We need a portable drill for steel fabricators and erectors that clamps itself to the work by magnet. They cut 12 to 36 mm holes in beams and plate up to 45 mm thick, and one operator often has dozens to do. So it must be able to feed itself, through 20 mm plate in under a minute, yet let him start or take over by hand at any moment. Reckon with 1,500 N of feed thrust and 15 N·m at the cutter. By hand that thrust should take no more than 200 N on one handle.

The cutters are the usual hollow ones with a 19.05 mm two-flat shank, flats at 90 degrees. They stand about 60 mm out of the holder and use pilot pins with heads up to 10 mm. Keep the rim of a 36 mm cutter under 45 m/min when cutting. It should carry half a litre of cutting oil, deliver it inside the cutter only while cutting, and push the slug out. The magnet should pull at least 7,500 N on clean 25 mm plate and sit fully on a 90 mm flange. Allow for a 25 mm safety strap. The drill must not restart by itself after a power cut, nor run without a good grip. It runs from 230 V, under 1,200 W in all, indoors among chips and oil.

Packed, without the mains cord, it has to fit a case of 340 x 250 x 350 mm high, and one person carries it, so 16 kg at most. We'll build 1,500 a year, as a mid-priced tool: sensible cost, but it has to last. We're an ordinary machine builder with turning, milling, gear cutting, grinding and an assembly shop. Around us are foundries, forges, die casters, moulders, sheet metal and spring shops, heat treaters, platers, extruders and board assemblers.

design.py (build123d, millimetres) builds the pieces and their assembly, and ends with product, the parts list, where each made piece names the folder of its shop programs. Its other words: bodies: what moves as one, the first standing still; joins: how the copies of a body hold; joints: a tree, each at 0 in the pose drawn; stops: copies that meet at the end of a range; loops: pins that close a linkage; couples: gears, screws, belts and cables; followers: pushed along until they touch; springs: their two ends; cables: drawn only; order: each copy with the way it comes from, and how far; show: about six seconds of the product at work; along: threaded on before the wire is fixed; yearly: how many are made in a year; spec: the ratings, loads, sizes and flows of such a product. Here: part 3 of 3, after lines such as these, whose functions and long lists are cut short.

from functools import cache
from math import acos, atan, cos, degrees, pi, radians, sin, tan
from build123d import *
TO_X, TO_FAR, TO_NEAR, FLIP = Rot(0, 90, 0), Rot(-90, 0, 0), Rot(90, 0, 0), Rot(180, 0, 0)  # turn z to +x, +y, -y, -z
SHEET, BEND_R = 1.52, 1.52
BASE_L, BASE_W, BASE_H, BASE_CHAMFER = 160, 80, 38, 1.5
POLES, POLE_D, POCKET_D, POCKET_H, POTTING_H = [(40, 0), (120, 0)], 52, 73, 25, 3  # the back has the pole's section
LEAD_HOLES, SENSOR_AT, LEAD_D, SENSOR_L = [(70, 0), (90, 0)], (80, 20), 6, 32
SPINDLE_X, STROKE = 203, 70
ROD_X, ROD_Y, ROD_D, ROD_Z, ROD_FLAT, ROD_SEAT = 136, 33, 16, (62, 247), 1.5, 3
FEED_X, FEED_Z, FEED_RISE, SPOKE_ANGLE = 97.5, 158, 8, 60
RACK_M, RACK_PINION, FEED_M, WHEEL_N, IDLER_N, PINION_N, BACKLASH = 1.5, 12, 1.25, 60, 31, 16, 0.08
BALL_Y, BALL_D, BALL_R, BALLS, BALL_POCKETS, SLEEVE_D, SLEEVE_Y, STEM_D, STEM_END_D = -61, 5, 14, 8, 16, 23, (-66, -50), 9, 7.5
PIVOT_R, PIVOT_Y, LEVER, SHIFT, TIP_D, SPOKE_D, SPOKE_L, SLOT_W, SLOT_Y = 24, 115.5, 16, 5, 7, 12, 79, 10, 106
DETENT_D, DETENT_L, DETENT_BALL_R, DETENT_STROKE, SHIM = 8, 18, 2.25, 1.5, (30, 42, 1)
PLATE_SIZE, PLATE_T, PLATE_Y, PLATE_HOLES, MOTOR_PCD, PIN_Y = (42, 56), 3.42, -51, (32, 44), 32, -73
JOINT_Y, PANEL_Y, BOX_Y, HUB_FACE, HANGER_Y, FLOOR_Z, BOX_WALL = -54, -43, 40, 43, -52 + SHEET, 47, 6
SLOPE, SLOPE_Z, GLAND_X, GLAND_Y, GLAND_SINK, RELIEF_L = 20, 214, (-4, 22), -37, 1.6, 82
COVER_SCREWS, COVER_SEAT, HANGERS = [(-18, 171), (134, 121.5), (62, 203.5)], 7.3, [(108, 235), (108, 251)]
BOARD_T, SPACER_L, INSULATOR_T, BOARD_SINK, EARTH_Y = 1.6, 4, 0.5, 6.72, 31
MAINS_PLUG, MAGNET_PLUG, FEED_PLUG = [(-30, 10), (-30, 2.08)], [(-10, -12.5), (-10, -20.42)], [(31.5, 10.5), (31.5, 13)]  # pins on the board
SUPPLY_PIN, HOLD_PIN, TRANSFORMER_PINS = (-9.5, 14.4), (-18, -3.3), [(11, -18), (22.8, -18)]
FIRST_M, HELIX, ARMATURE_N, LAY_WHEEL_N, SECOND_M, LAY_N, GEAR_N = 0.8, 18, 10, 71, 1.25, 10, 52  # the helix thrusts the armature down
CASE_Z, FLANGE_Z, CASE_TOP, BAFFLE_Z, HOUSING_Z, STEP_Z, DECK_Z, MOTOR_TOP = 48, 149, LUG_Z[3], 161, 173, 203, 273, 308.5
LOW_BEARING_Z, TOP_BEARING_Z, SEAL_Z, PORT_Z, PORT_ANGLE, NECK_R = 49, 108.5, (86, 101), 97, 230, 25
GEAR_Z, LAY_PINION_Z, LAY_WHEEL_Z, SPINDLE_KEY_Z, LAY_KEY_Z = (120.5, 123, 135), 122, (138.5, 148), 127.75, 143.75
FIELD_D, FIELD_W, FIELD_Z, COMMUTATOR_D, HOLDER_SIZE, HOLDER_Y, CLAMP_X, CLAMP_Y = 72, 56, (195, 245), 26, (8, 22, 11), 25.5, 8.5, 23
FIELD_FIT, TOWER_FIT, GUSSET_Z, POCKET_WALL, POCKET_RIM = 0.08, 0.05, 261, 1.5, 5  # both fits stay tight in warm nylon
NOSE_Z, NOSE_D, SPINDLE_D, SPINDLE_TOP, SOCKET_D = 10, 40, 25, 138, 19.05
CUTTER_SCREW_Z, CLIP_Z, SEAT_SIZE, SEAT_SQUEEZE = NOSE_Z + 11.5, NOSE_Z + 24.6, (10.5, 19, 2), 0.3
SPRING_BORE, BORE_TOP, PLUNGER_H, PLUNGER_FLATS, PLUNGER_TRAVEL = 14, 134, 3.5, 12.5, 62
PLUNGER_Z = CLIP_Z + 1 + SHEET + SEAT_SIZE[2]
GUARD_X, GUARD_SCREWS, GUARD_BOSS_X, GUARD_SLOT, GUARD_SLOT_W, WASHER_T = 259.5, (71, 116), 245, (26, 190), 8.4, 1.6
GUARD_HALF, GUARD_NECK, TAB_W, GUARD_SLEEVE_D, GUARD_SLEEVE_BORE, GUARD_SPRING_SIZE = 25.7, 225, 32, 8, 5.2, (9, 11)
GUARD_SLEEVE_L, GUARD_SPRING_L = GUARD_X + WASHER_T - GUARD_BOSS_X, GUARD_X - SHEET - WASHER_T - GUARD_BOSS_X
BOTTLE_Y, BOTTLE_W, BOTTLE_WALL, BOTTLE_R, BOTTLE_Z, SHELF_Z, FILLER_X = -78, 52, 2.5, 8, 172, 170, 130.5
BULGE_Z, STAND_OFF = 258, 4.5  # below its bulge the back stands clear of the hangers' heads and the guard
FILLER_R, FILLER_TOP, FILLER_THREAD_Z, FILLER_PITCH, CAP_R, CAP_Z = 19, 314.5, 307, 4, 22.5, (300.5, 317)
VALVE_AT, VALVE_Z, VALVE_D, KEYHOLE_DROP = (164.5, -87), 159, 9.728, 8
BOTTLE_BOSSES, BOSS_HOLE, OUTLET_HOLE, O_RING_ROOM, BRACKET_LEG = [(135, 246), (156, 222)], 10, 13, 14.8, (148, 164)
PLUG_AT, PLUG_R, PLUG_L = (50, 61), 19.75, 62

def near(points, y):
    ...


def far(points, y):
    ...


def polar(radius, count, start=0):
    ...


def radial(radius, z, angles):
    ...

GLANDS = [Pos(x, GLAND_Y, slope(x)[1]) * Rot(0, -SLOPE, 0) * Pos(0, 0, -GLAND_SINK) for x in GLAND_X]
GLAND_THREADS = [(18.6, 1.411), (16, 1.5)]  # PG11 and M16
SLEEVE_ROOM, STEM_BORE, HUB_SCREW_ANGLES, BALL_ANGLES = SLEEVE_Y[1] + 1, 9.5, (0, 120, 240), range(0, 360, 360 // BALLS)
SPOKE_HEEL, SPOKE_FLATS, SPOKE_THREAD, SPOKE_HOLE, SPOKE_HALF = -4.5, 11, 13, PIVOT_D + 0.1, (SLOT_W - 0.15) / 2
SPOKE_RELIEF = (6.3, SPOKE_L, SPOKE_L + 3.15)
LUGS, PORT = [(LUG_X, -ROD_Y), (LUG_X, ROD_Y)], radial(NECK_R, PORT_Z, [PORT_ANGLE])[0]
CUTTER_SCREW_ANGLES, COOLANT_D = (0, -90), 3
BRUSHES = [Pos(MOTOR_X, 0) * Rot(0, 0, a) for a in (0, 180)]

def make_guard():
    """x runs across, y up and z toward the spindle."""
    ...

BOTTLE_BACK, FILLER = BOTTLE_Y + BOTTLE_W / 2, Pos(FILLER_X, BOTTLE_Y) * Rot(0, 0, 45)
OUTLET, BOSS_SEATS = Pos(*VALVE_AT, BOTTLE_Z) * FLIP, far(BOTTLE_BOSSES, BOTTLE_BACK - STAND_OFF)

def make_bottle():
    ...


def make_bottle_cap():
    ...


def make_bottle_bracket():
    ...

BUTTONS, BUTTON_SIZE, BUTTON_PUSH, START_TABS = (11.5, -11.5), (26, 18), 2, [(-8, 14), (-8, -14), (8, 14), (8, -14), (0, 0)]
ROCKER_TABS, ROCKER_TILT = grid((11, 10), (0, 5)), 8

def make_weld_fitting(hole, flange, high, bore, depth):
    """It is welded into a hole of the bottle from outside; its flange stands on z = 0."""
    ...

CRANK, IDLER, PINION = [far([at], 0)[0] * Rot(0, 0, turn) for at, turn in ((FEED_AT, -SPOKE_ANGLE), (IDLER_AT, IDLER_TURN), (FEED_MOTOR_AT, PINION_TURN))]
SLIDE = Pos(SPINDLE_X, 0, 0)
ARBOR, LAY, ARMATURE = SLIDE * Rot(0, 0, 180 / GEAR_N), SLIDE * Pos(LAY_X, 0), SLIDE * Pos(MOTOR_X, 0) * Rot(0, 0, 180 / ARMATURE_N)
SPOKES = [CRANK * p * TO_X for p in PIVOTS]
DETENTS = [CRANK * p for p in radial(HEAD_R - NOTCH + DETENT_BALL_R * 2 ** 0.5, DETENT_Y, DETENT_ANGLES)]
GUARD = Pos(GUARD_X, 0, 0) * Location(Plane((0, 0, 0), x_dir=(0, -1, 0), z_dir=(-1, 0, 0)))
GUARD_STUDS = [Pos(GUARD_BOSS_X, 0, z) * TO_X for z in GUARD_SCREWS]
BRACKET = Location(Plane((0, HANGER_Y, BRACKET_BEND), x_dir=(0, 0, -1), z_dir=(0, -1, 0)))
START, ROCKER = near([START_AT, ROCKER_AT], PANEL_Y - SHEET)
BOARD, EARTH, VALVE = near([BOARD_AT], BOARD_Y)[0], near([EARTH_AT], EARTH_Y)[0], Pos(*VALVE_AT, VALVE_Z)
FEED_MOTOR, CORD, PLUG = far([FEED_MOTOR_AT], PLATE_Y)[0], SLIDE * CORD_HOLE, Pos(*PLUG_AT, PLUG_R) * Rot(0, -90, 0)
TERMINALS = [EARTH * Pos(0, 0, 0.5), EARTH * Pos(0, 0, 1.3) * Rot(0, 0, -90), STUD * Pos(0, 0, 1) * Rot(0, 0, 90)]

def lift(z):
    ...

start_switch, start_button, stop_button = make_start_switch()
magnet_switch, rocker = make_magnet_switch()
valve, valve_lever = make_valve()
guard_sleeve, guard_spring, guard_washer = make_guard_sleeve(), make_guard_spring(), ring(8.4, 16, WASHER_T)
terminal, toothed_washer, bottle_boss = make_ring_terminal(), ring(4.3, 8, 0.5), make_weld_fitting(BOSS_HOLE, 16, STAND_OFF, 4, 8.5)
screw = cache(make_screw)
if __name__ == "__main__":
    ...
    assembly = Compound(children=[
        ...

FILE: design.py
        START * Pos(0, BUTTONS[0]) * start_button,  # Start button-1
        START * Pos(0, BUTTONS[1]) * stop_button,  # Stop button-1
        ROCKER * magnet_switch,  # Magnet switch-1
        ROCKER * rocker,  # Magnet rocker-1
        GUARD * make_guard(),  # Chip guard-1
        *[p * guard_sleeve for p in GUARD_STUDS],  # Guard sleeve

        *[p * guard_spring for p in GUARD_STUDS],  # Guard spring
        *[p * lift(z) * guard_washer for z in (GUARD_SPRING_L, GUARD_SLEEVE_L - WASHER_T) for p in GUARD_STUDS],  # Guard washer
        *[p * lift(GUARD_SLEEVE_L) * screw("flanged", 5, 25) for p in GUARD_STUDS],  # Guard screw
        *[p * screw("pan", 4, 10) for p in near(HANGERS, BOTTLE_BACK)],  # Hanger screw
        BRACKET * make_bottle_bracket(),  # Bottle bracket-1
        Location() * make_bottle(),  # Bottle-1
        *[p * bottle_boss for p in BOSS_SEATS],  # Bottle boss
        OUTLET * make_weld_fitting(OUTLET_HOLE, 18, BOTTLE_Z - SHELF_Z, VALVE_D, 8.5),  # Bottle outlet-1
        *[p * screw("pan", 4, 8) for p in far(BOTTLE_BOSSES, HANGER_Y)],  # Bottle screw
        FILLER * make_bottle_cap(),  # Bottle cap-1
        VALVE * valve,  # Valve-1
        VALVE * valve_lever,  # Valve lever-1
        Pos(*VALVE_AT, SHELF_Z - SHEET / 2) * Solid.make_torus(6, 1),  # Valve seal-1
    ])


# ---------------------------------------------------------------- product

def point(place, *at):
    return [round(v, 4) for v in (place * Pos(*at or (0, 0, 0))).position]


def way(place, *direction):
    return [round(b - a, 4) for a, b in zip(point(place), point(place, *direction or (0, 0, 1)))]


def all_of(name, count):
    return [f"{name}-{k + 1}" for k in range(count)]


def one(*names):
    return [name if name[-1].isdigit() else name + "-1" for name in names]


def bearing(name, k=1):
    return [f"{name} bearing inner ring-{k}", f"{name} bearing outer ring-{k}"]


def made(folder, material, finish, **more):
    return {"folder": folder, "material": material, "finish": finish, **more}


def bought(name, material, finish, grams, *threads):
    return {"bought": name, "material": material, "finish": finish, "grams": grams, **({"threads": list(threads)} if threads else {})}


def thread(male, d, pitch, z0, z1, at=(0, 0)):
    return {"male": male, "d": d, "pitch": pitch, "from": [*at, z0], "to": [*at, z1]}


def put(names, direction=None, travel=30, **more):
    return {"put": one(*names) if isinstance(names, (list, tuple)) else one(names), **({"from": direction, "travel": travel} if direction else {}), **more}


def fit(group, direction=None, travel=30, **more):
    return {"put": ["@" + group], **({"from": direction, "travel": travel} if direction else {}), **more}


def joint(name, kind, on, at, axis, span=None, **more):
    return {"name": name, "type": kind, "on": on, "moves": name, "at": at, "axis": axis, **({"range": span} if span else {}), **more}


def lead(finish, *stations, d=2.4, on="frame"):
    """A cable through stations (point, direction) on one body, or (body, point, direction)."""
    return {"d": d, "finish": finish, "through": [[on, *s] if len(s) == 2 else list(s) for s in stations]}


def station(place, at, *direction):
    return point(place, *at), way(place, *direction)


def back(spot):
    return spot[0], [-v for v in spot[1]]


ABOVE, BELOW, FRONT, REAR, NEAR, FAR = [0, 0, 1], [0, 0, -1], [1, 0, 0], [-1, 0, 0], [0, -1, 0], [0, 1, 0]
GEAR_STEEL, NYLON, PAINT, SHELL = "case-hardening steel 16MnCr5", "PA6-GF30 V0", "#dcdcdc paint", "#e4e4e4 plastic"
RACK_RATIO = pi * RACK_M * RACK_PINION / 360
CRANK_RANGE = STROKE / RACK_RATIO
GUARD_RANGE = [GUARD_SCREWS[1] + GUARD_SLEEVE_D / 2 - GUARD_SLOT[1], GUARD_SCREWS[0] - GUARD_SLEEVE_D / 2 - GUARD_SLOT[0]]
REDUCTION, ARMATURE_LEAD = LAY_WHEEL_N / ARMATURE_N * GEAR_N / LAY_N, pi * FIRST_M * ARMATURE_N / sin(radians(HELIX))
MOTOR_UNIT = "double-insulated universal motor set 230 V 920 W, 21400 rpm free, field and armature with fan and helical pinion"
FEED_UNIT = "planetary gear motor 42 mm, 12 V 4.2 W, 2 rpm, 8 N m, cross-drilled shaft 8 x 26 on two ball bearings"
START_UNIT, ROCKER_UNIT = "no-volt release start-stop switch 230 V 16 A", "rectangular rocker switch 32 x 25, 2-pole, 230 V 16 A"
VALVE_UNIT, DETENT_UNIT = "mini ball valve with swivelling G1/8 stud, lever and hose nut", "sprung ball detent screw M8, 18 long, 15 to 30 N"
BRUSH_UNIT = "brush holder with sprung carbon brush 6 x 9 x 17"

# Machine screws and detents that have no lock washer or lock nut go in with thread lock, except the cutter screws
PIECES = {
    "Magnet base": made("base", "mild steel S235", "zinc steel"),
    # Both castings are A356-T6; their heat treatment, between casting and milling, has no step of its own
    "Body": made("body", "aluminium A356", PAINT),
    "Gearbox case": made("gearbox_case", "aluminium A356", PAINT),
    "Bearing plate": made("bearing_plate", "aluminium 6061-T6", "aluminium"),
    "Guide rod": made("guide_rod", "hardened shaft steel", "ground steel"),
    "Feed shaft": made("feed_shaft", GEAR_STEEL, "steel"),
    "Clutch wheel": made("clutch_wheel", GEAR_STEEL, "steel"),
    "Clutch sleeve": made("clutch_sleeve", GEAR_STEEL, "steel"),
    "Switching shaft": made("switching_shaft", "alloy steel 42CrMo4", "steel"),
    "Hub": made("hub", "alloy steel 42CrMo4", "zinc steel"),
    "Hub cover": made("hub_cover", "structural steel S355", "zinc steel"),
    "Spoke": made("spoke", "alloy steel 42CrMo4", "zinc steel", threads=[thread(True, 8, 1.25, SPOKE_RELIEF[2], SPOKE_L + SPOKE_THREAD)]),
    "Idler": made("idler", GEAR_STEEL, "steel"),
    "Feed pinion": made("feed_pinion", GEAR_STEEL, "steel"),
    "Motor plate": made("motor_plate", "mild steel S235", "zinc steel"),
    "Gear cover": made("gear_cover", "PA6-GF30", SHELL),
    "Rack": made("rack", "steel C45", "steel"),
    "Spindle": made("spindle", "alloy steel 42CrMo4", "steel"),
    "Spindle gear": made("spindle_gear", GEAR_STEEL, "steel"),
    "Layshaft": made("layshaft", GEAR_STEEL, "steel"),
    "Layshaft wheel": made("lay_wheel", GEAR_STEEL, "steel"),
    "Plunger": made("plunger", "brass C360", "brass"),
    "Valve seat": made("valve_seat", "rubber NBR", "black rubber"),
    "Ejector spring": made("ejector_spring", "stainless spring steel 301", "steel"),
    "Fan baffle": made("fan_baffle", NYLON, SHELL),
    "Motor housing": made("motor_housing", NYLON, SHELL),
    "Motor cover": made("motor_cover", NYLON, SHELL),
    "Brush clamp": made("brush_clamp", "steel DC01", "zinc steel"),
    "Insulator": made("insulator", "PC V0", "clear"),
    "Controller": made("controller", "FR4", "green"),
    "Panel": made("panel", "steel DC01", "zinc steel"),
    "Chip guard": made("guard", "steel DC01", PAINT),
    "Guard sleeve": made("guard_sleeve", "free-cutting steel 11SMnPb30", "zinc steel"),
    "Guard spring": made("guard_spring", "stainless steel 304", "steel"),
    "Bottle": made("bottle", "HDPE", "#f2f2f2 plastic"),
    "Bottle cap": made("bottle_cap", "PP", SHELL),
    "Bottle bracket": made("bottle_bracket", "steel DC01", "zinc steel"),
    "Seat washer": made("seat_washer", "stainless steel 304", "steel"),
    "Motor dowel": made("motor_dowel", "free-cutting steel 11SMnPb30", "steel"),
    **{name: {"bought": size} for name, size in {
        "Base screw": "ISO4762 M6x20", "Rod screw": "ISO4762 M6x25", "Rack screw": "ISO4762 M6x16", "Sleeve screw": "ISO4762 M5x10",
        "Gear cover screw": "ISO4762 M5x16", "Hub screw": "ISO4026 M8x8", "Cutter screw": "ISO4026 M8x10", "Hub cover screw": "ISO7380 M4x12",
        "Feed motor screw": "ISO7380 M4x10", "Plate screw": "ISO7380 M4x12", "Hanger screw": "ISO7045 M4x10", "Board screw": "ISO10642 M3x18",
        "Earth screw": "ISO7045 M4x10", "Front motor screw": "TAPPING 4.8x45", "Rear motor screw": "TAPPING 4.8x60", "Panel screw": "TAPPING 3.5x9.5",
        "Brush clamp screw": "TAPPING 2.9x9.5", "Motor cover screw": "TAPPING 3.9x19", "Board nut": "ISO10511 M3", "Earth nut": "ISO4032 M4",
        "Sleeve washer": "ISO7089 M5", "Guard washer": "NYLON M8", "Clutch ball": "BALL 5", "Bottle screw": "ISO7045 M4x8"}.items()},
    **{f"{name} bearing {part} ring": {"bought": "BEARING " + size} for part in ("inner", "outer")
       for name, size in (("Spindle", "6005"), ("Small", "608"), ("Layshaft", "629"), ("Armature", "6001"))},
    **{f"Clutch bearing {part} ring": bought("ball bearing 6809, 45 x 58 x 7", "bearing steel", "steel", 20) for part in ("inner", "outer")},
    "Magnet coil": bought("taped magnet coil 105 V DC 30 W, 3100 turns of 0.21 wire", "copper", "copper", 190),
    "Potting": bought("epoxy potting resin", "epoxy", "black plastic", 13),
    "Lead potting": bought("epoxy potting resin", "epoxy", "black plastic", 0.4),
    "Field sensor": bought("reed contact in a 5.8 mm tube, 230 V 0.5 A", "PBT", "black plastic", 2),
    "Slide bush": bought("wrapped composite bush 16 x 18 x 20", "mild steel strip with sintered bronze and PTFE lining", "tin-plated steel", 8),
    "Feed bush": bought("wrapped composite bush 30 x 34 x 20", "mild steel strip with sintered bronze and PTFE lining", "tin-plated steel", 30),
    "Shaft seal": bought("rotary shaft seal 25 x 37 x 7, type A, nbr", "rubber NBR", "black rubber", 9),
    "Gearbox plug": bought("cup plug for a 10 mm bore, 10.1 x 5, wall 0.75, zinc-plated steel", "steel DC01", "zinc steel", 1),
    "Clutch circlip": bought("retaining ring for a 30 mm shaft, DIN 471, 1.5 thick", "spring steel", "blackened spring steel", 3),
    "Spindle circlip": bought("retaining ring for a 24 mm shaft, DIN 471, 1.2 thick", "spring steel", "blackened spring steel", 2),
    "Socket circlip": bought("bore circlip DIN 472 19 x 1, groove 20 x 1.1, stainless", "stainless spring steel", "steel", 1),
    "Spindle key": bought("parallel key DIN6885 A 6 x 6 x 14, steel C45", "steel C45", "bright steel", 3.6),
    "Layshaft key": bought("parallel key DIN6885 A 3 x 3 x 10, steel C45", "steel C45", "bright steel", 0.7),
    "Pivot pin": bought("slotted spring pin ISO 8752 4 x 30, heavy duty", "spring steel", "oiled spring steel", 1.8),
    "Pinion pin": bought("slotted spring pin ISO 8752 3 x 14, heavy duty", "spring steel", "oiled spring steel", 0.5),
    "Idler pin": bought("hardened dowel pin 10 m6 x 40, steel, ISO 8734", "hardened steel", "ground steel", 25),
    "Rack pin": bought("hardened dowel pin 8 m6 x 24, steel, ISO 8734", "hardened steel", "ground steel", 9),
    "Base lock washer": bought("spring lock washer M6, DIN 7980, square section, 6.1 x 9.9 x 1.6", "zinc steel", "zinc steel", 0.5),
    **{name: bought("spring lock washer M5, DIN 7980, square section, 5.1 x 8.8 x 1.6", "zinc steel", "zinc steel", 0.4)
       for name in ("Sleeve lock washer", "Gear cover lock washer")},
    "Thrust washer": bought("shim ring 30 x 42 x 1, steel, DIN 988", "hardened steel", "bright steel", 5),
    "Friction spring": bought("four nested ball-bearing disc springs 41.5 x 25.5 x 0.5, free height 2.9, 450 N", "spring steel", "steel", 13),
    "Wave washer": bought("bearing preload wave washer 21.6 x 17.8, 30 N at 1.2 high", "spring steel", "bright steel", 0.3),
    "Toothed washer": bought("toothed lock washer DIN 6797 A 4.3 x 8 x 0.5", "spring steel", "zinc steel", 0.1),
    "Detent": bought(DETENT_UNIT, "mild steel", "blackened steel", 5.4, thread(True, DETENT_D, 1.25, *[z + DETENT_STROKE - DETENT_BALL_R for z in (0, DETENT_L)])),
    "Detent ball": bought(DETENT_UNIT, "hardened steel", "hardened steel", 0.4),
    "Knob": bought("ball knob 32, M8", "phenolic", "#505050 plastic", 23, thread(False, 8, 1.25, 0, 15)),
    "Feed motor": bought(FEED_UNIT, "steel and zinc", "steel", 600, *[thread(False, 4, 0.7, 0, 8, at) for at in polar(MOTOR_PCD / 2, 4, 45)]),
    "Feed motor shaft": bought(FEED_UNIT, "steel C45", "steel", 12),
    "Motor field": bought(MOTOR_UNIT, "silicon steel and copper", "grey steel", 850),
    "Armature": bought(MOTOR_UNIT, "silicon steel and copper", "copper", 700),
    "Brush holder": bought(BRUSH_UNIT, "brass", "brass", 6),
    "Brush": bought(BRUSH_UNIT, "carbon graphite", "black", 2),
    "Mains gland": bought("cable gland PG11 with spiral strain relief, nylon", "PA6", SHELL, 16, thread(True, *GLAND_THREADS[0], -8, 0)),
    "Conduit gland": bought("conduit gland M16 x 1.5 for a 12 mm flexible conduit, nylon", "PA6", SHELL, 8, thread(True, *GLAND_THREADS[1], -8, 0)),
    "Gland nut": bought("gland locknut M16 x 1.5, nylon", "PA6", SHELL, 1, thread(False, *GLAND_THREADS[1], 0, 4)),
    "Board spacer": bought("round spacer M3 x 4, bore 3.2, outside 6, nylon", "PA6", "white plastic", 0.1),
    "Power supply": bought("potted power supply module 230 V AC to 12 V DC 5 W, current limited, 38 x 23 x 18", "PBT", "black plastic", 28),
    "Earth terminal": bought("crimp ring terminal M4, 1.5-2.5 mm2", "tinned copper", "tin", 1),
    "Earth stud": bought("weld stud M4 x 10, ISO 13918 PT, steel 4.8, copper plated", "mild steel S235", "copper plated steel", 0.9, thread(True, 4, 0.7, 2, 10)),
    "Mains plug": bought("moulded earthed mains plug CEE 7/7, 16 A, on 3 m of cord 3 x 1.5 mm2", "pvc", SHELL, 377),
    "Start switch": bought(START_UNIT, "PA66", SHELL, 60),
    "Start button": bought(START_UNIT, "PA66", SHELL, 3),
    "Stop button": bought(START_UNIT, "PA66", SHELL, 3),
    "Magnet switch": bought(ROCKER_UNIT, "PA66", SHELL, 12),
    "Magnet rocker": bought(ROCKER_UNIT, "PA66", SHELL, 4),
    "Guard screw": bought("flanged button screw ISO 7380-2 M5 x 25", "steel", "zinc steel", 5, thread(True, 5, 0.8, 0, -25)),
    "Bottle boss": bought("spin-weld boss with a blind M4 thread, HDPE", "HDPE", "#f2f2f2 plastic", 1.3, thread(False, 4, 0.7, STAND_OFF, STAND_OFF - 8.5)),
    "Bottle outlet": bought("spin-weld fitting G1/8, HDPE", "HDPE", "#f2f2f2 plastic", 0.7, thread(False, VALVE_D, 0.907, BOTTLE_Z - SHELF_Z, -6.5)),
    "Valve": bought(VALVE_UNIT, "brass", "nickel", 45, thread(True, VALVE_D, 0.907, SHELF_Z - SHEET - VALVE_Z, SHELF_Z - SHEET - VALVE_Z + 10)),
    "Valve lever": bought(VALVE_UNIT, "stainless steel", "nickel", 10),
    "Valve seal": {"bought": "ORING 10x2", "material": "rubber NBR"},
    "Coolant coupling": bought("barbed nipple M5 for a 4 mm hose, nickel-plated brass, thread coated with sealant", "brass", "nickel", 3.4, thread(True, 5, 0.8, 0, -4.5)),
}

BODIES = {
    "frame": ["Magnet base-1"],
    "slide": one("Gearbox case", "Gearbox plug", "Rack", "Rack screw", "Rack pin", "Coolant coupling", "Bearing plate", "Motor field", "Fan baffle", "Motor housing",
                 "Motor cover", "Wave washer", "Conduit gland-2", "Gland nut", "Layshaft bearing outer ring", "Armature bearing outer ring")
    + [copy for name, count in (("Slide bush", 4), ("Shaft seal", 2), ("Spindle bearing outer ring", 2), ("Small bearing outer ring", 2),
                                ("Motor dowel", 2), ("Front motor screw", 2), ("Rear motor screw", 2), ("Brush holder", 2), ("Brush", 2),
                                ("Brush clamp", 2), ("Brush clamp screw", 2), ("Motor cover screw", 4), ("Guard sleeve", 2), ("Guard spring", 2),
                                ("Guard washer", 4), ("Guard screw", 2)) for copy in all_of(name, count)],
    "crank": one("Feed shaft", "Clutch wheel", "Clutch circlip", "Clutch bearing inner ring", "Hub", "Hub cover")
    + all_of("Clutch ball", BALLS) + all_of("Hub screw", 3) + all_of("Pivot pin", 2) + all_of("Detent", 2) + all_of("Hub cover screw", 2),
    "clutch": one("Switching shaft", "Clutch sleeve", "Sleeve washer", "Sleeve lock washer", "Sleeve screw"),
    **{f"handle {k}": [f"Spoke-{k}", f"Knob-{k}"] for k in (1, 2)},
    **{f"detent {k}": [f"Detent ball-{k}"] for k in (1, 2)},
    "idler": one("Idler"),
    "feed motor": one("Feed motor shaft", "Feed pinion", "Pinion pin"),
    "motor": one("Armature", "Armature bearing inner ring", "Small bearing inner ring-2"),
    "layshaft": one("Layshaft", "Layshaft key", "Layshaft wheel", "Layshaft bearing inner ring", "Small bearing inner ring-1"),
    "spindle": one("Spindle", "Spindle key", "Spindle gear", "Spindle circlip", "Valve seat", "Seat washer", "Socket circlip", "Ejector spring")
    + all_of("Spindle bearing inner ring", 2) + all_of("Cutter screw", 2),
    "plunger": one("Plunger"), "guard": one("Chip guard"), "valve": one("Valve lever"), "cap": one("Bottle cap"),
    "magnet switch": one("Magnet rocker"), "start": one("Start button"), "stop": one("Stop button"),
}

JOINS = [[*one(a, b), how] for how, pairs in {
    "glue": [(f"{name}-{k}", "Magnet base") for name in ("Magnet coil", "Potting", "Lead potting") for k in (1, 2)] + [("Field sensor", "Magnet base")],
    "press": [(copy, "Body") for copy in [*all_of("Feed bush", 2), "Clutch bearing outer ring", "Idler pin"]]
    + [(copy, "Gearbox case") for copy in [*all_of("Slide bush", 4), *all_of("Shaft seal", 2), *all_of("Spindle bearing outer ring", 2),
                                           *all_of("Motor dowel", 2), "Small bearing outer ring-1", "Rack pin", "Gearbox plug"]]
    + [(copy, "Spindle") for copy in all_of("Spindle bearing inner ring", 2)] + [(copy, "Hub") for copy in all_of("Pivot pin", 2)]
    + [("Clutch bearing inner ring", "Clutch wheel"), ("Pinion pin", "Feed pinion"), ("Pinion pin", "Feed motor shaft"),
       ("Small bearing inner ring-1", "Layshaft"), ("Layshaft bearing inner ring", "Layshaft"), ("Layshaft bearing outer ring", "Bearing plate"),
       ("Small bearing inner ring-2", "Armature"), ("Armature bearing inner ring", "Armature"), ("Armature bearing outer ring", "Bearing plate"),
       ("Small bearing outer ring-2", "Motor housing"), ("Motor field", "Motor housing"), ("Spindle gear", "Spindle"), ("Layshaft wheel", "Layshaft")],
    "snap": [("Clutch circlip", "Feed shaft"), ("Spindle circlip", "Spindle"), ("Socket circlip", "Spindle"), ("Start switch", "Panel"), ("Magnet switch", "Panel")],
    "solder": [("Power supply", "Controller")],
    "weld": [("Earth stud", "Panel"), *[(copy, "Bottle") for copy in [*all_of("Bottle boss", 2), "Bottle outlet"]]],
}.items() for a, b in pairs]

JOINTS = [
    joint("crank", "hinge", "frame", point(CRANK), NEAR, [0, CRANK_RANGE], holds_by=one("Friction spring", "Hub")),
    joint("slide", "slide", "frame", [ROD_X, 0, FEED_Z], ABOVE, [0, STROKE]),
    joint("idler", "hinge", "frame", point(IDLER), NEAR),
    joint("feed motor", "hinge", "frame", point(PINION), NEAR),
    joint("clutch", "slide", "crank", point(CRANK), NEAR, [0, SHIFT], holds_by=one("Detent ball", "Switching shaft")),
    *[joint(f"handle {k + 1}", "hinge", "crank", point(p), way(p, 0, -1, 0)) for k, p in enumerate(SPOKES)],
    *[joint(f"detent {k + 1}", "slide", "crank", point(p), way(p), [0, DETENT_STROKE]) for k, p in enumerate(DETENTS)],
    joint("motor", "hinge", "slide", point(ARMATURE, 0, 0, FIELD_Z[0]), BELOW),
    joint("layshaft", "hinge", "slide", point(LAY, 0, 0, LAY_PINION_Z), BELOW),
    joint("spindle", "hinge", "slide", point(ARBOR, 0, 0, PORT_Z), BELOW),
    joint("plunger", "slide", "spindle", point(ARBOR, 0, 0, PLUNGER_Z), ABOVE, [0, PLUNGER_TRAVEL]),
    joint("guard", "slide", "slide", point(GUARD_STUDS[0]), ABOVE, GUARD_RANGE, after={"crank": CRANK_RANGE}, holds_by=one("Guard washer", "Chip guard")),
    joint("valve", "hinge", "frame", point(VALVE), NEAR, [0, 90], holds_by=one("Valve lever", "Valve")),
    joint("cap", "screw", "frame", point(FILLER, 0, 0, FILLER_TOP), ABOVE, [0, 1440], pitch=FILLER_PITCH, comes_out=True),
    joint("magnet switch", "hinge", "frame", point(ROCKER, 0, 0, 1.1), REAR, [0, 2 * ROCKER_TILT]),
    *[joint(name, "slide", "frame", point(START, 0, y, 10), FAR, [0, BUTTON_PUSH]) for name, y in zip(("start", "stop"), BUTTONS)],
]

ORDER = [
    put("Magnet base"), put(all_of("Magnet coil", 2), BELOW), put(all_of("Potting", 2) + all_of("Lead potting", 2), in_place="poured"),
    put("Field sensor", ABOVE, 35),
    put("Body", ABOVE), *[step for name in ("Base lock washer", "Base screw") for step in (
        put([f"{name}-2", f"{name}-3"], path=[[0, 0, 22], [60, 0, 0]]), put(name, path=[[0, 0, 27], [0, -90, 0]]))],
    put("Feed bush-1", NEAR, 35), put("Feed bush-2", FAR, 25), put("Idler pin", NEAR, 40), put("Thrust washer-2", NEAR),
    put("Feed shaft", NEAR, 130), put(bearing("Clutch"), NEAR), put("Clutch wheel", NEAR, 30), put("Clutch circlip", NEAR, 8),
    *[put(f"Clutch ball-{k + 1}", path=[way(CRANK, -x, -y, 0), [0, -20, 0]]) for k, (x, y) in enumerate(polar(6, BALLS))],
    put("Thrust washer", FAR), put("Friction spring", FAR), put("Hub", FAR),
    *[put(f"Hub screw-{k + 1}", way(CRANK * p), 10) for k, p in enumerate(radial(0, 0, HUB_SCREW_ANGLES))],
    put("Switching shaft", FAR, 200), put("Clutch sleeve", NEAR), put("Sleeve washer", NEAR, 12), put("Sleeve lock washer", NEAR, 12), put("Sleeve screw", NEAR, 20),
    *[step for k, p in enumerate(SPOKES) for step in (put(f"Spoke-{k + 1}", way(p), 28), put(f"Pivot pin-{k + 1}", way(p * TO_FAR), 40), put(f"Knob-{k + 1}", way(p), 18))],
    *[put([f"Detent-{k + 1}", f"Detent ball-{k + 1}"], way(p), 25) for k, p in enumerate(DETENTS)],
    put("Hub cover", FAR), put(all_of("Hub cover screw", 2), FAR),
    {"group": "spindle", "steps": [
        put("Spindle"), put("Ejector spring", BELOW, 120), put("Plunger", BELOW, 65), put("Valve seat", BELOW), put("Seat washer", BELOW), put("Socket circlip", BELOW),
        *[put(f"Cutter screw-{k + 1}", way(ARBOR * p), 12) for k, p in enumerate(radial(0, 0, CUTTER_SCREW_ANGLES))], put(bearing("Spindle"), ABOVE, 95)]},
    {"group": "housing", "steps": [put("Motor housing"), put("Wave washer", BELOW, 130), put("Motor field", BELOW, 90)]},
    {"group": "armature", "steps": [put("Armature"), put(bearing("Armature"), BELOW), put(bearing("Small", 2), ABOVE, 12)]},
    {"group": "motor cover", "steps": [put("Motor cover"), put("Conduit gland-2", way(CORD), 12), put("Gland nut", path=[way(CORD, 0, 0, -8), [0, 0, -35]])]},
    {"group": "drive", "steps": [
        put("Gearbox case"), put(["Slide bush-1", "Slide bush-2"], BELOW), put(["Slide bush-3", "Slide bush-4"], ABOVE),
        put("Shaft seal-1", BELOW, 50), put("Shaft seal-2", ABOVE, 60), put(bearing("Spindle", 2), ABOVE, 55), put(bearing("Small"), ABOVE, 50),
        fit("spindle", BELOW, 95),  # into the warmed case, so that the lower bearing's balls take no force
        put("Spindle key", path=[way(ARBOR, 5, 0, 0), [0, 0, 40]]), put("Spindle gear", ABOVE, 40), put("Spindle circlip", ABOVE),
        {"group": "layshaft", "steps": [put("Layshaft"), put("Layshaft key", FRONT, 8), put("Layshaft wheel", ABOVE), put(bearing("Layshaft"), ABOVE, 12)]},
        fit("layshaft", ABOVE, 50),  # against an anvil that comes up through the web to the lower bearing's inner ring
        put("Gearbox plug", BELOW, 70), put(all_of("Motor dowel", 2), ABOVE), put("Bearing plate", ABOVE),
        put("Rack pin", REAR), put("Rack", REAR), put("Rack screw", REAR), put("Coolant coupling", way(PORT)), put(all_of("Guide rod", 2), ABOVE, 100)]},
    fit("drive", FRONT, 70), put(["Rod screw-2", "Rod screw-4"], FRONT, 140),
    *[put(f"Rod screw-{k}", path=[[30, 0, 0], [0, y, 0]]) for k, y in ((1, -70), (3, 70))],
    fit("armature", ABOVE, lead=ARMATURE_LEAD, at=point(ARMATURE)), put("Fan baffle", ABOVE, 140), fit("housing", ABOVE, 130),
    put(all_of("Front motor screw", 2) + all_of("Rear motor screw", 2), BELOW, 62),
    *[put([f"Brush holder-{k + 1}", f"Brush-{k + 1}"], path=[[0, 0, POCKET_RIM + 0.3], way(p, 0, 30, 0)]) for k, p in enumerate(BRUSHES)],
    put(all_of("Brush clamp", 2), ABOVE), put(all_of("Brush clamp screw", 2), ABOVE), fit("motor cover", ABOVE, 35), put(all_of("Motor cover screw", 4), ABOVE, 40),
    {"group": "feed motor", "steps": [
        put(["Feed motor", "Feed motor shaft"]), put("Motor plate", NEAR), put(all_of("Feed motor screw", 4), NEAR), put("Feed pinion", NEAR),
        put("Pinion pin", way(PINION, 1, 0, 0), 20)]},
    fit("feed motor", NEAR, 125), put(all_of("Plate screw", 4), NEAR), put("Idler", NEAR), put("Gear cover", NEAR),
    put(all_of("Gear cover lock washer", 3), NEAR), put(all_of("Gear cover screw", 3), NEAR),
    put("Mains gland", way(GLANDS[0]), 12), put("Conduit gland-1", way(GLANDS[1]), 12), put("Mains plug", REAR, 80),
    put(all_of("Board screw", 4), FAR, 20),
    *[put(name, path=[[0, -12, 0], [0, 0, -20], [0, -75, 0]]) for name in ("Toothed washer", "Earth terminal-1", "Earth terminal-2")],
    put("Earth screw", NEAR, 85), put("Insulator", NEAR, 95), put(all_of("Board spacer", 4), NEAR, 95),
    {"group": "controller", "steps": [put("Controller"), put("Power supply", NEAR)]}, fit("controller", NEAR, 95), put(all_of("Board nut", 4), NEAR, 90),
    {"group": "panel", "steps": [
        put("Panel"), *[put(name, FAR, 12) for name in ("Earth stud", "Earth terminal-3", "Toothed washer-2", "Earth nut")],
        put(["Start switch", "Start button", "Stop button"], NEAR, 45), put(["Magnet switch", "Magnet rocker"], NEAR)]},
    fit("panel", NEAR, 60), put(all_of("Panel screw", 4), NEAR),
    put(all_of("Guard sleeve", 2), FRONT), put(all_of("Guard spring", 2), FRONT), put(all_of("Guard washer", 2), FRONT), put("Chip guard", FRONT, 110),
    put(["Guard washer-3", "Guard washer-4"], FRONT), put(all_of("Guard screw", 2), FRONT), put(all_of("Hanger screw", 2), NEAR),
    {"group": "bottle", "steps": [
        put("Bottle"), put(all_of("Bottle boss", 2), FAR, 12), put("Bottle outlet", BELOW, 12), put("Bottle bracket", FAR, 60),
        put(all_of("Bottle screw", 2), FAR, 12), put("Valve seal", BELOW, 12), put(["Valve", "Valve lever"], BELOW, 15)]},
    fit("bottle", path=[[0, 0, KEYHOLE_DROP], [0, -60, 0]]), put("Bottle cap", ABOVE, 16, lead=FILLER_PITCH, at=point(FILLER)),
]

BROWN, BLUE, RED, BLACK, EARTHED = [colour + " plastic" for colour in ("brown", "blue", "red", "black", "#8db82a")]
EARTH_ENDS = [station(p, (0, 17, 2.2), 0, -1, 0) for p in TERMINALS]
MAINS_END, CORD_END, MOTOR_END = [station(p, (0, 0, -9), 0, 0, -1) for p in (*GLANDS, CORD)]
ROCKER_ENDS, START_ENDS = [station(ROCKER, (*at, -26), 0, 0, -1) for at in ROCKER_TABS], [station(START, (*at, -40), 0, 0, -1) for at in START_TABS]
MAINS_PADS, MAGNET_PADS, FEED_PADS, HOLD_PADS = [[station(BOARD, (*at, BOARD_T), 0, 0, -1) for at in plug] for plug in (MAINS_PLUG, MAGNET_PLUG, FEED_PLUG, [HOLD_PIN])]
TRANSFORMER = [station(BOARD, (sum(x for x, _ in TRANSFORMER_PINS) / 2, TRANSFORMER_PINS[0][1] + y, 13), 0, 1, 0) for y in (-6, 6)]
COIL_ENDS = [[([x, y + side, POCKET_H], ABOVE) for x, y in LEAD_HOLES] for side in (-1, 1)]
MOTORS = [SLIDE * p for p in BRUSHES]

CABLES = [
    # The conduit that carries the motor's two wires; the coolant hose
    lead("#dcdcdc rubber", station(GLANDS[1], (0, 0, -9)), station(GLANDS[1], (0, 0, 27)), ([6, -40, 290], [0.1, 0, 1]), ([38, -42, 324], FRONT), ([85, -38, 310], [1, 0.1, -0.45]),
         ("slide", *station(CORD, (0, 0, 42), 0.25, 0, -1)), ("slide", *station(CORD, (0, 0, 24), 0, 0, -1)), ("slide", *MOTOR_END), d=12),
    lead("#eeeeee plastic", (point(VALVE, 0, 0, -24), BELOW), (point(VALVE, 0, 0, -52), BELOW), ([167, -72, 88], [0.35, 1, -0.1]),
         ("slide", [171.5, -50, 90.5], [0.15, 1, 0.35]), *[("slide", *station(SLIDE * PORT, (0, 0, z), 0, 0, -1)) for z in (14, 4)], d=7),
    lead("#dcdcdc rubber", station(PLUG, (0, 0, PLUG_L)), ([-30, 58, 50], ABOVE), ([-29, 52, 215], ABOVE), ([-38, -8, 314], NEAR),
         station(GLANDS[0], (0, 0, RELIEF_L), 0, 0, -1), MAINS_END, d=8.4),
    # The wires inside end on the switches in flag receptacles, and are: earth to the body and on to the panel; mains to the magnet switch
    lead(EARTHED, MAINS_END, ([18, -14, 198], FRONT), ([42, 10, 165], BELOW), EARTH_ENDS[0]),
    lead(EARTHED, back(EARTH_ENDS[1]), ([54, 12, 106], NEAR), ([50, -12, 80], BELOW), ([48, -32, 58], NEAR), EARTH_ENDS[2]),
    *[wire for k, colour in enumerate((BROWN, BLUE)) for wire in (
        lead(colour, MAINS_END, ([18, -24 + 4 * k, 198], FRONT), ([50, -12 + 4 * k, 165], BELOW), ([64 + 11 * k, -6, 110], BELOW), back(ROCKER_ENDS[1 + 2 * k])),
        lead(colour, ROCKER_ENDS[2 * k], ([48, 4, 84 - 6 * k], REAR), MAINS_PADS[k]),
        lead(colour, ROCKER_ENDS[2 * k], ([50, 2 + 3 * k, 97], REAR), back(START_ENDS[2 * k])),
        # Start switch to the motor's cord, the live one through the current transformer; cord, field coils, brushes
        lead(colour, START_ENDS[1 + 2 * k], *[TRANSFORMER, [([52, 0, 72], FRONT)]][k], ([58 + 4 * k, -2, 120], ABOVE), ([56 + 4 * k, -24, 190], ABOVE), back(CORD_END)),
        lead(colour, MOTOR_END, station(MOTORS[0], (-24.5, 5 * k - 9, DECK_Z + 2), 0, 0, -1), station(MOTORS[0], (-21.5, 22 * k - 11, FIELD_Z[1] + 12), 0, 0, -1), on="slide"),
        lead(BLACK, station(MOTORS[k], (-21.5, 13, FIELD_Z[1] + 13)), station(MOTORS[k], (-24.5, 10, DECK_Z)), station(MOTORS[k], (-4, 32, DECK_Z + 6), 1, 0, 0), on="slide"),
        # Magnet coils in series; from the overload relay through the field sensor to the start switch's holding coil; feed motor
        lead(RED, COIL_ENDS[0][k], ([LEAD_HOLES[k][0], -1, FLOOR_Z + 2], ABOVE), MAGNET_PADS[k], d=1.6),
        lead(BLACK, ([SENSOR_AT[0] + 2 * k - 1, SENSOR_AT[1], BASE_H], ABOVE), ([76, 8, 51], [-1, -1, 0]), ([44, 3, 56 + 4 * k], REAR), (HOLD_PADS[0], back(START_ENDS[4]))[k], d=1.4),
        lead((RED, BLACK)[k], station(FEED_MOTOR, (24 * k - 12, 0, 113.5), 0, 1, 0), *[station(FEED_MOTOR, (4 * k - 2, 22.4, z), 0, 0, -1) for z in (106, 80)],
             ([76 + 2 * k, 8, 115], BELOW), FEED_PADS[k], d=1.4))],
    lead(RED, COIL_ENDS[1][0], ([SENSOR_AT[0], 1, FLOOR_Z], FRONT), back(COIL_ENDS[1][1]), d=1.6),
]

product = {
    "name": "Magnetic base drilling machine",
    "yearly": 1500,
    "pieces": PIECES, "bodies": BODIES, "joins": JOINS, "joints": JOINTS, "order": ORDER, "cables": CABLES,
    "stops": [{"joint": name, "at": at, "between": one(a, b)} for name, at, a, b in (
        ("slide", 0, "Gearbox case", "Body"), ("slide", STROKE, "Gearbox case", "Body"),
        ("clutch", 0, "Switching shaft", "Hub cover"), ("clutch", SHIFT, "Switching shaft", "Feed shaft"),
        ("plunger", 0, "Plunger", "Valve seat"), ("plunger", PLUNGER_TRAVEL, "Plunger", "Spindle"),
        ("guard", GUARD_RANGE[0], "Chip guard", "Guard sleeve-2"), ("guard", GUARD_RANGE[1], "Chip guard", "Guard sleeve-1"))],
    "couples": [{"follows": follows, "drive": drive, "ratio": ratio, "between": one(a, b)} for follows, drive, ratio, a, b in (
        ("slide", "crank", RACK_RATIO, "Rack", "Feed shaft"),
        ("idler", "crank", -WHEEL_N / IDLER_N, "Idler", "Clutch wheel"),
        ("feed motor", "idler", -IDLER_N / PINION_N, "Feed pinion", "Idler"),
        ("layshaft", "motor", -ARMATURE_N / LAY_WHEEL_N, "Layshaft wheel", "Armature"),
        ("spindle", "layshaft", -LAY_N / GEAR_N, "Spindle gear", "Layshaft"))],
    "loops": [{"between": ["clutch", f"handle {k + 1}"], "type": "slot", "at": point(p, 0, 0, -LEVER), "axis": way(p, 0, 1, 0), "along": way(p)} for k, p in enumerate(SPOKES)],
    "followers": [{"joint": f"detent {k}", "between": [f"Detent ball-{k}", "Switching shaft-1"], "toward": -1} for k in (1, 2)],
    "springs": [{"copy": "Ejector spring-1", "from": ["plunger", point(ARBOR, 0, 0, PLUNGER_Z + PLUNGER_H)], "to": ["spindle", point(ARBOR, 0, 0, BORE_TOP)]}],
    "spec": {"size": [303, 244, 317], "grams": 14900, "volts": 230, "watts": 1000, "ip": 20,
             "work": [{"drive": "crank", "by": "arm", "out": "slide", "travel": STROKE, "newtons": 1500},
                      # The feed motor's 8 N m, through two meshes, are stated at the crank
                      {"drive": "crank", "by": "motor", "out": "slide", "travel": STROKE, "newtons": 1500, "rated": 8000 * WHEEL_N / PINION_N * 0.92}],
             "loads": [{"on": "Spindle-1", "newtons": 1500, "way": ABOVE, "at": point(ARBOR, 0, 0, NOSE_Z)}, {"joint": "spindle", "newton_metres": 15}],
             "flows": [{"of": "cutting oil", "bar": 0.02, "in": point(VALVE, 0, 0, 14), "out": point(VALVE, 0, 0, -18), "open": {"valve": 0}, "shut": {"valve": 90}, "bore": 3},
                       {"of": "cutting oil", "bar": 0.02, "in": point(SLIDE * PORT, 0, 0, -2), "out": point(ARBOR, 0, 0, CUTTER_SCREW_Z),
                        "open": {"plunger": 10}, "shut": {"plunger": 0}}]},
    "show": [{"move": {"clutch": SHIFT, "crank": 5}, "seconds": 0.6}, {"move": {"crank": 425}, "seconds": 1.6},
             {"move": {"magnet switch": 2 * ROCKER_TILT, "clutch": 0, "guard": -66}, "seconds": 0.8},
             {"move": {"start": BUTTON_PUSH}, "seconds": 0.3}, {"move": {"start": 0, "crank": 5, "guard": 0, "motor": 720 * REDUCTION}, "seconds": 3, "steady": True}],
}
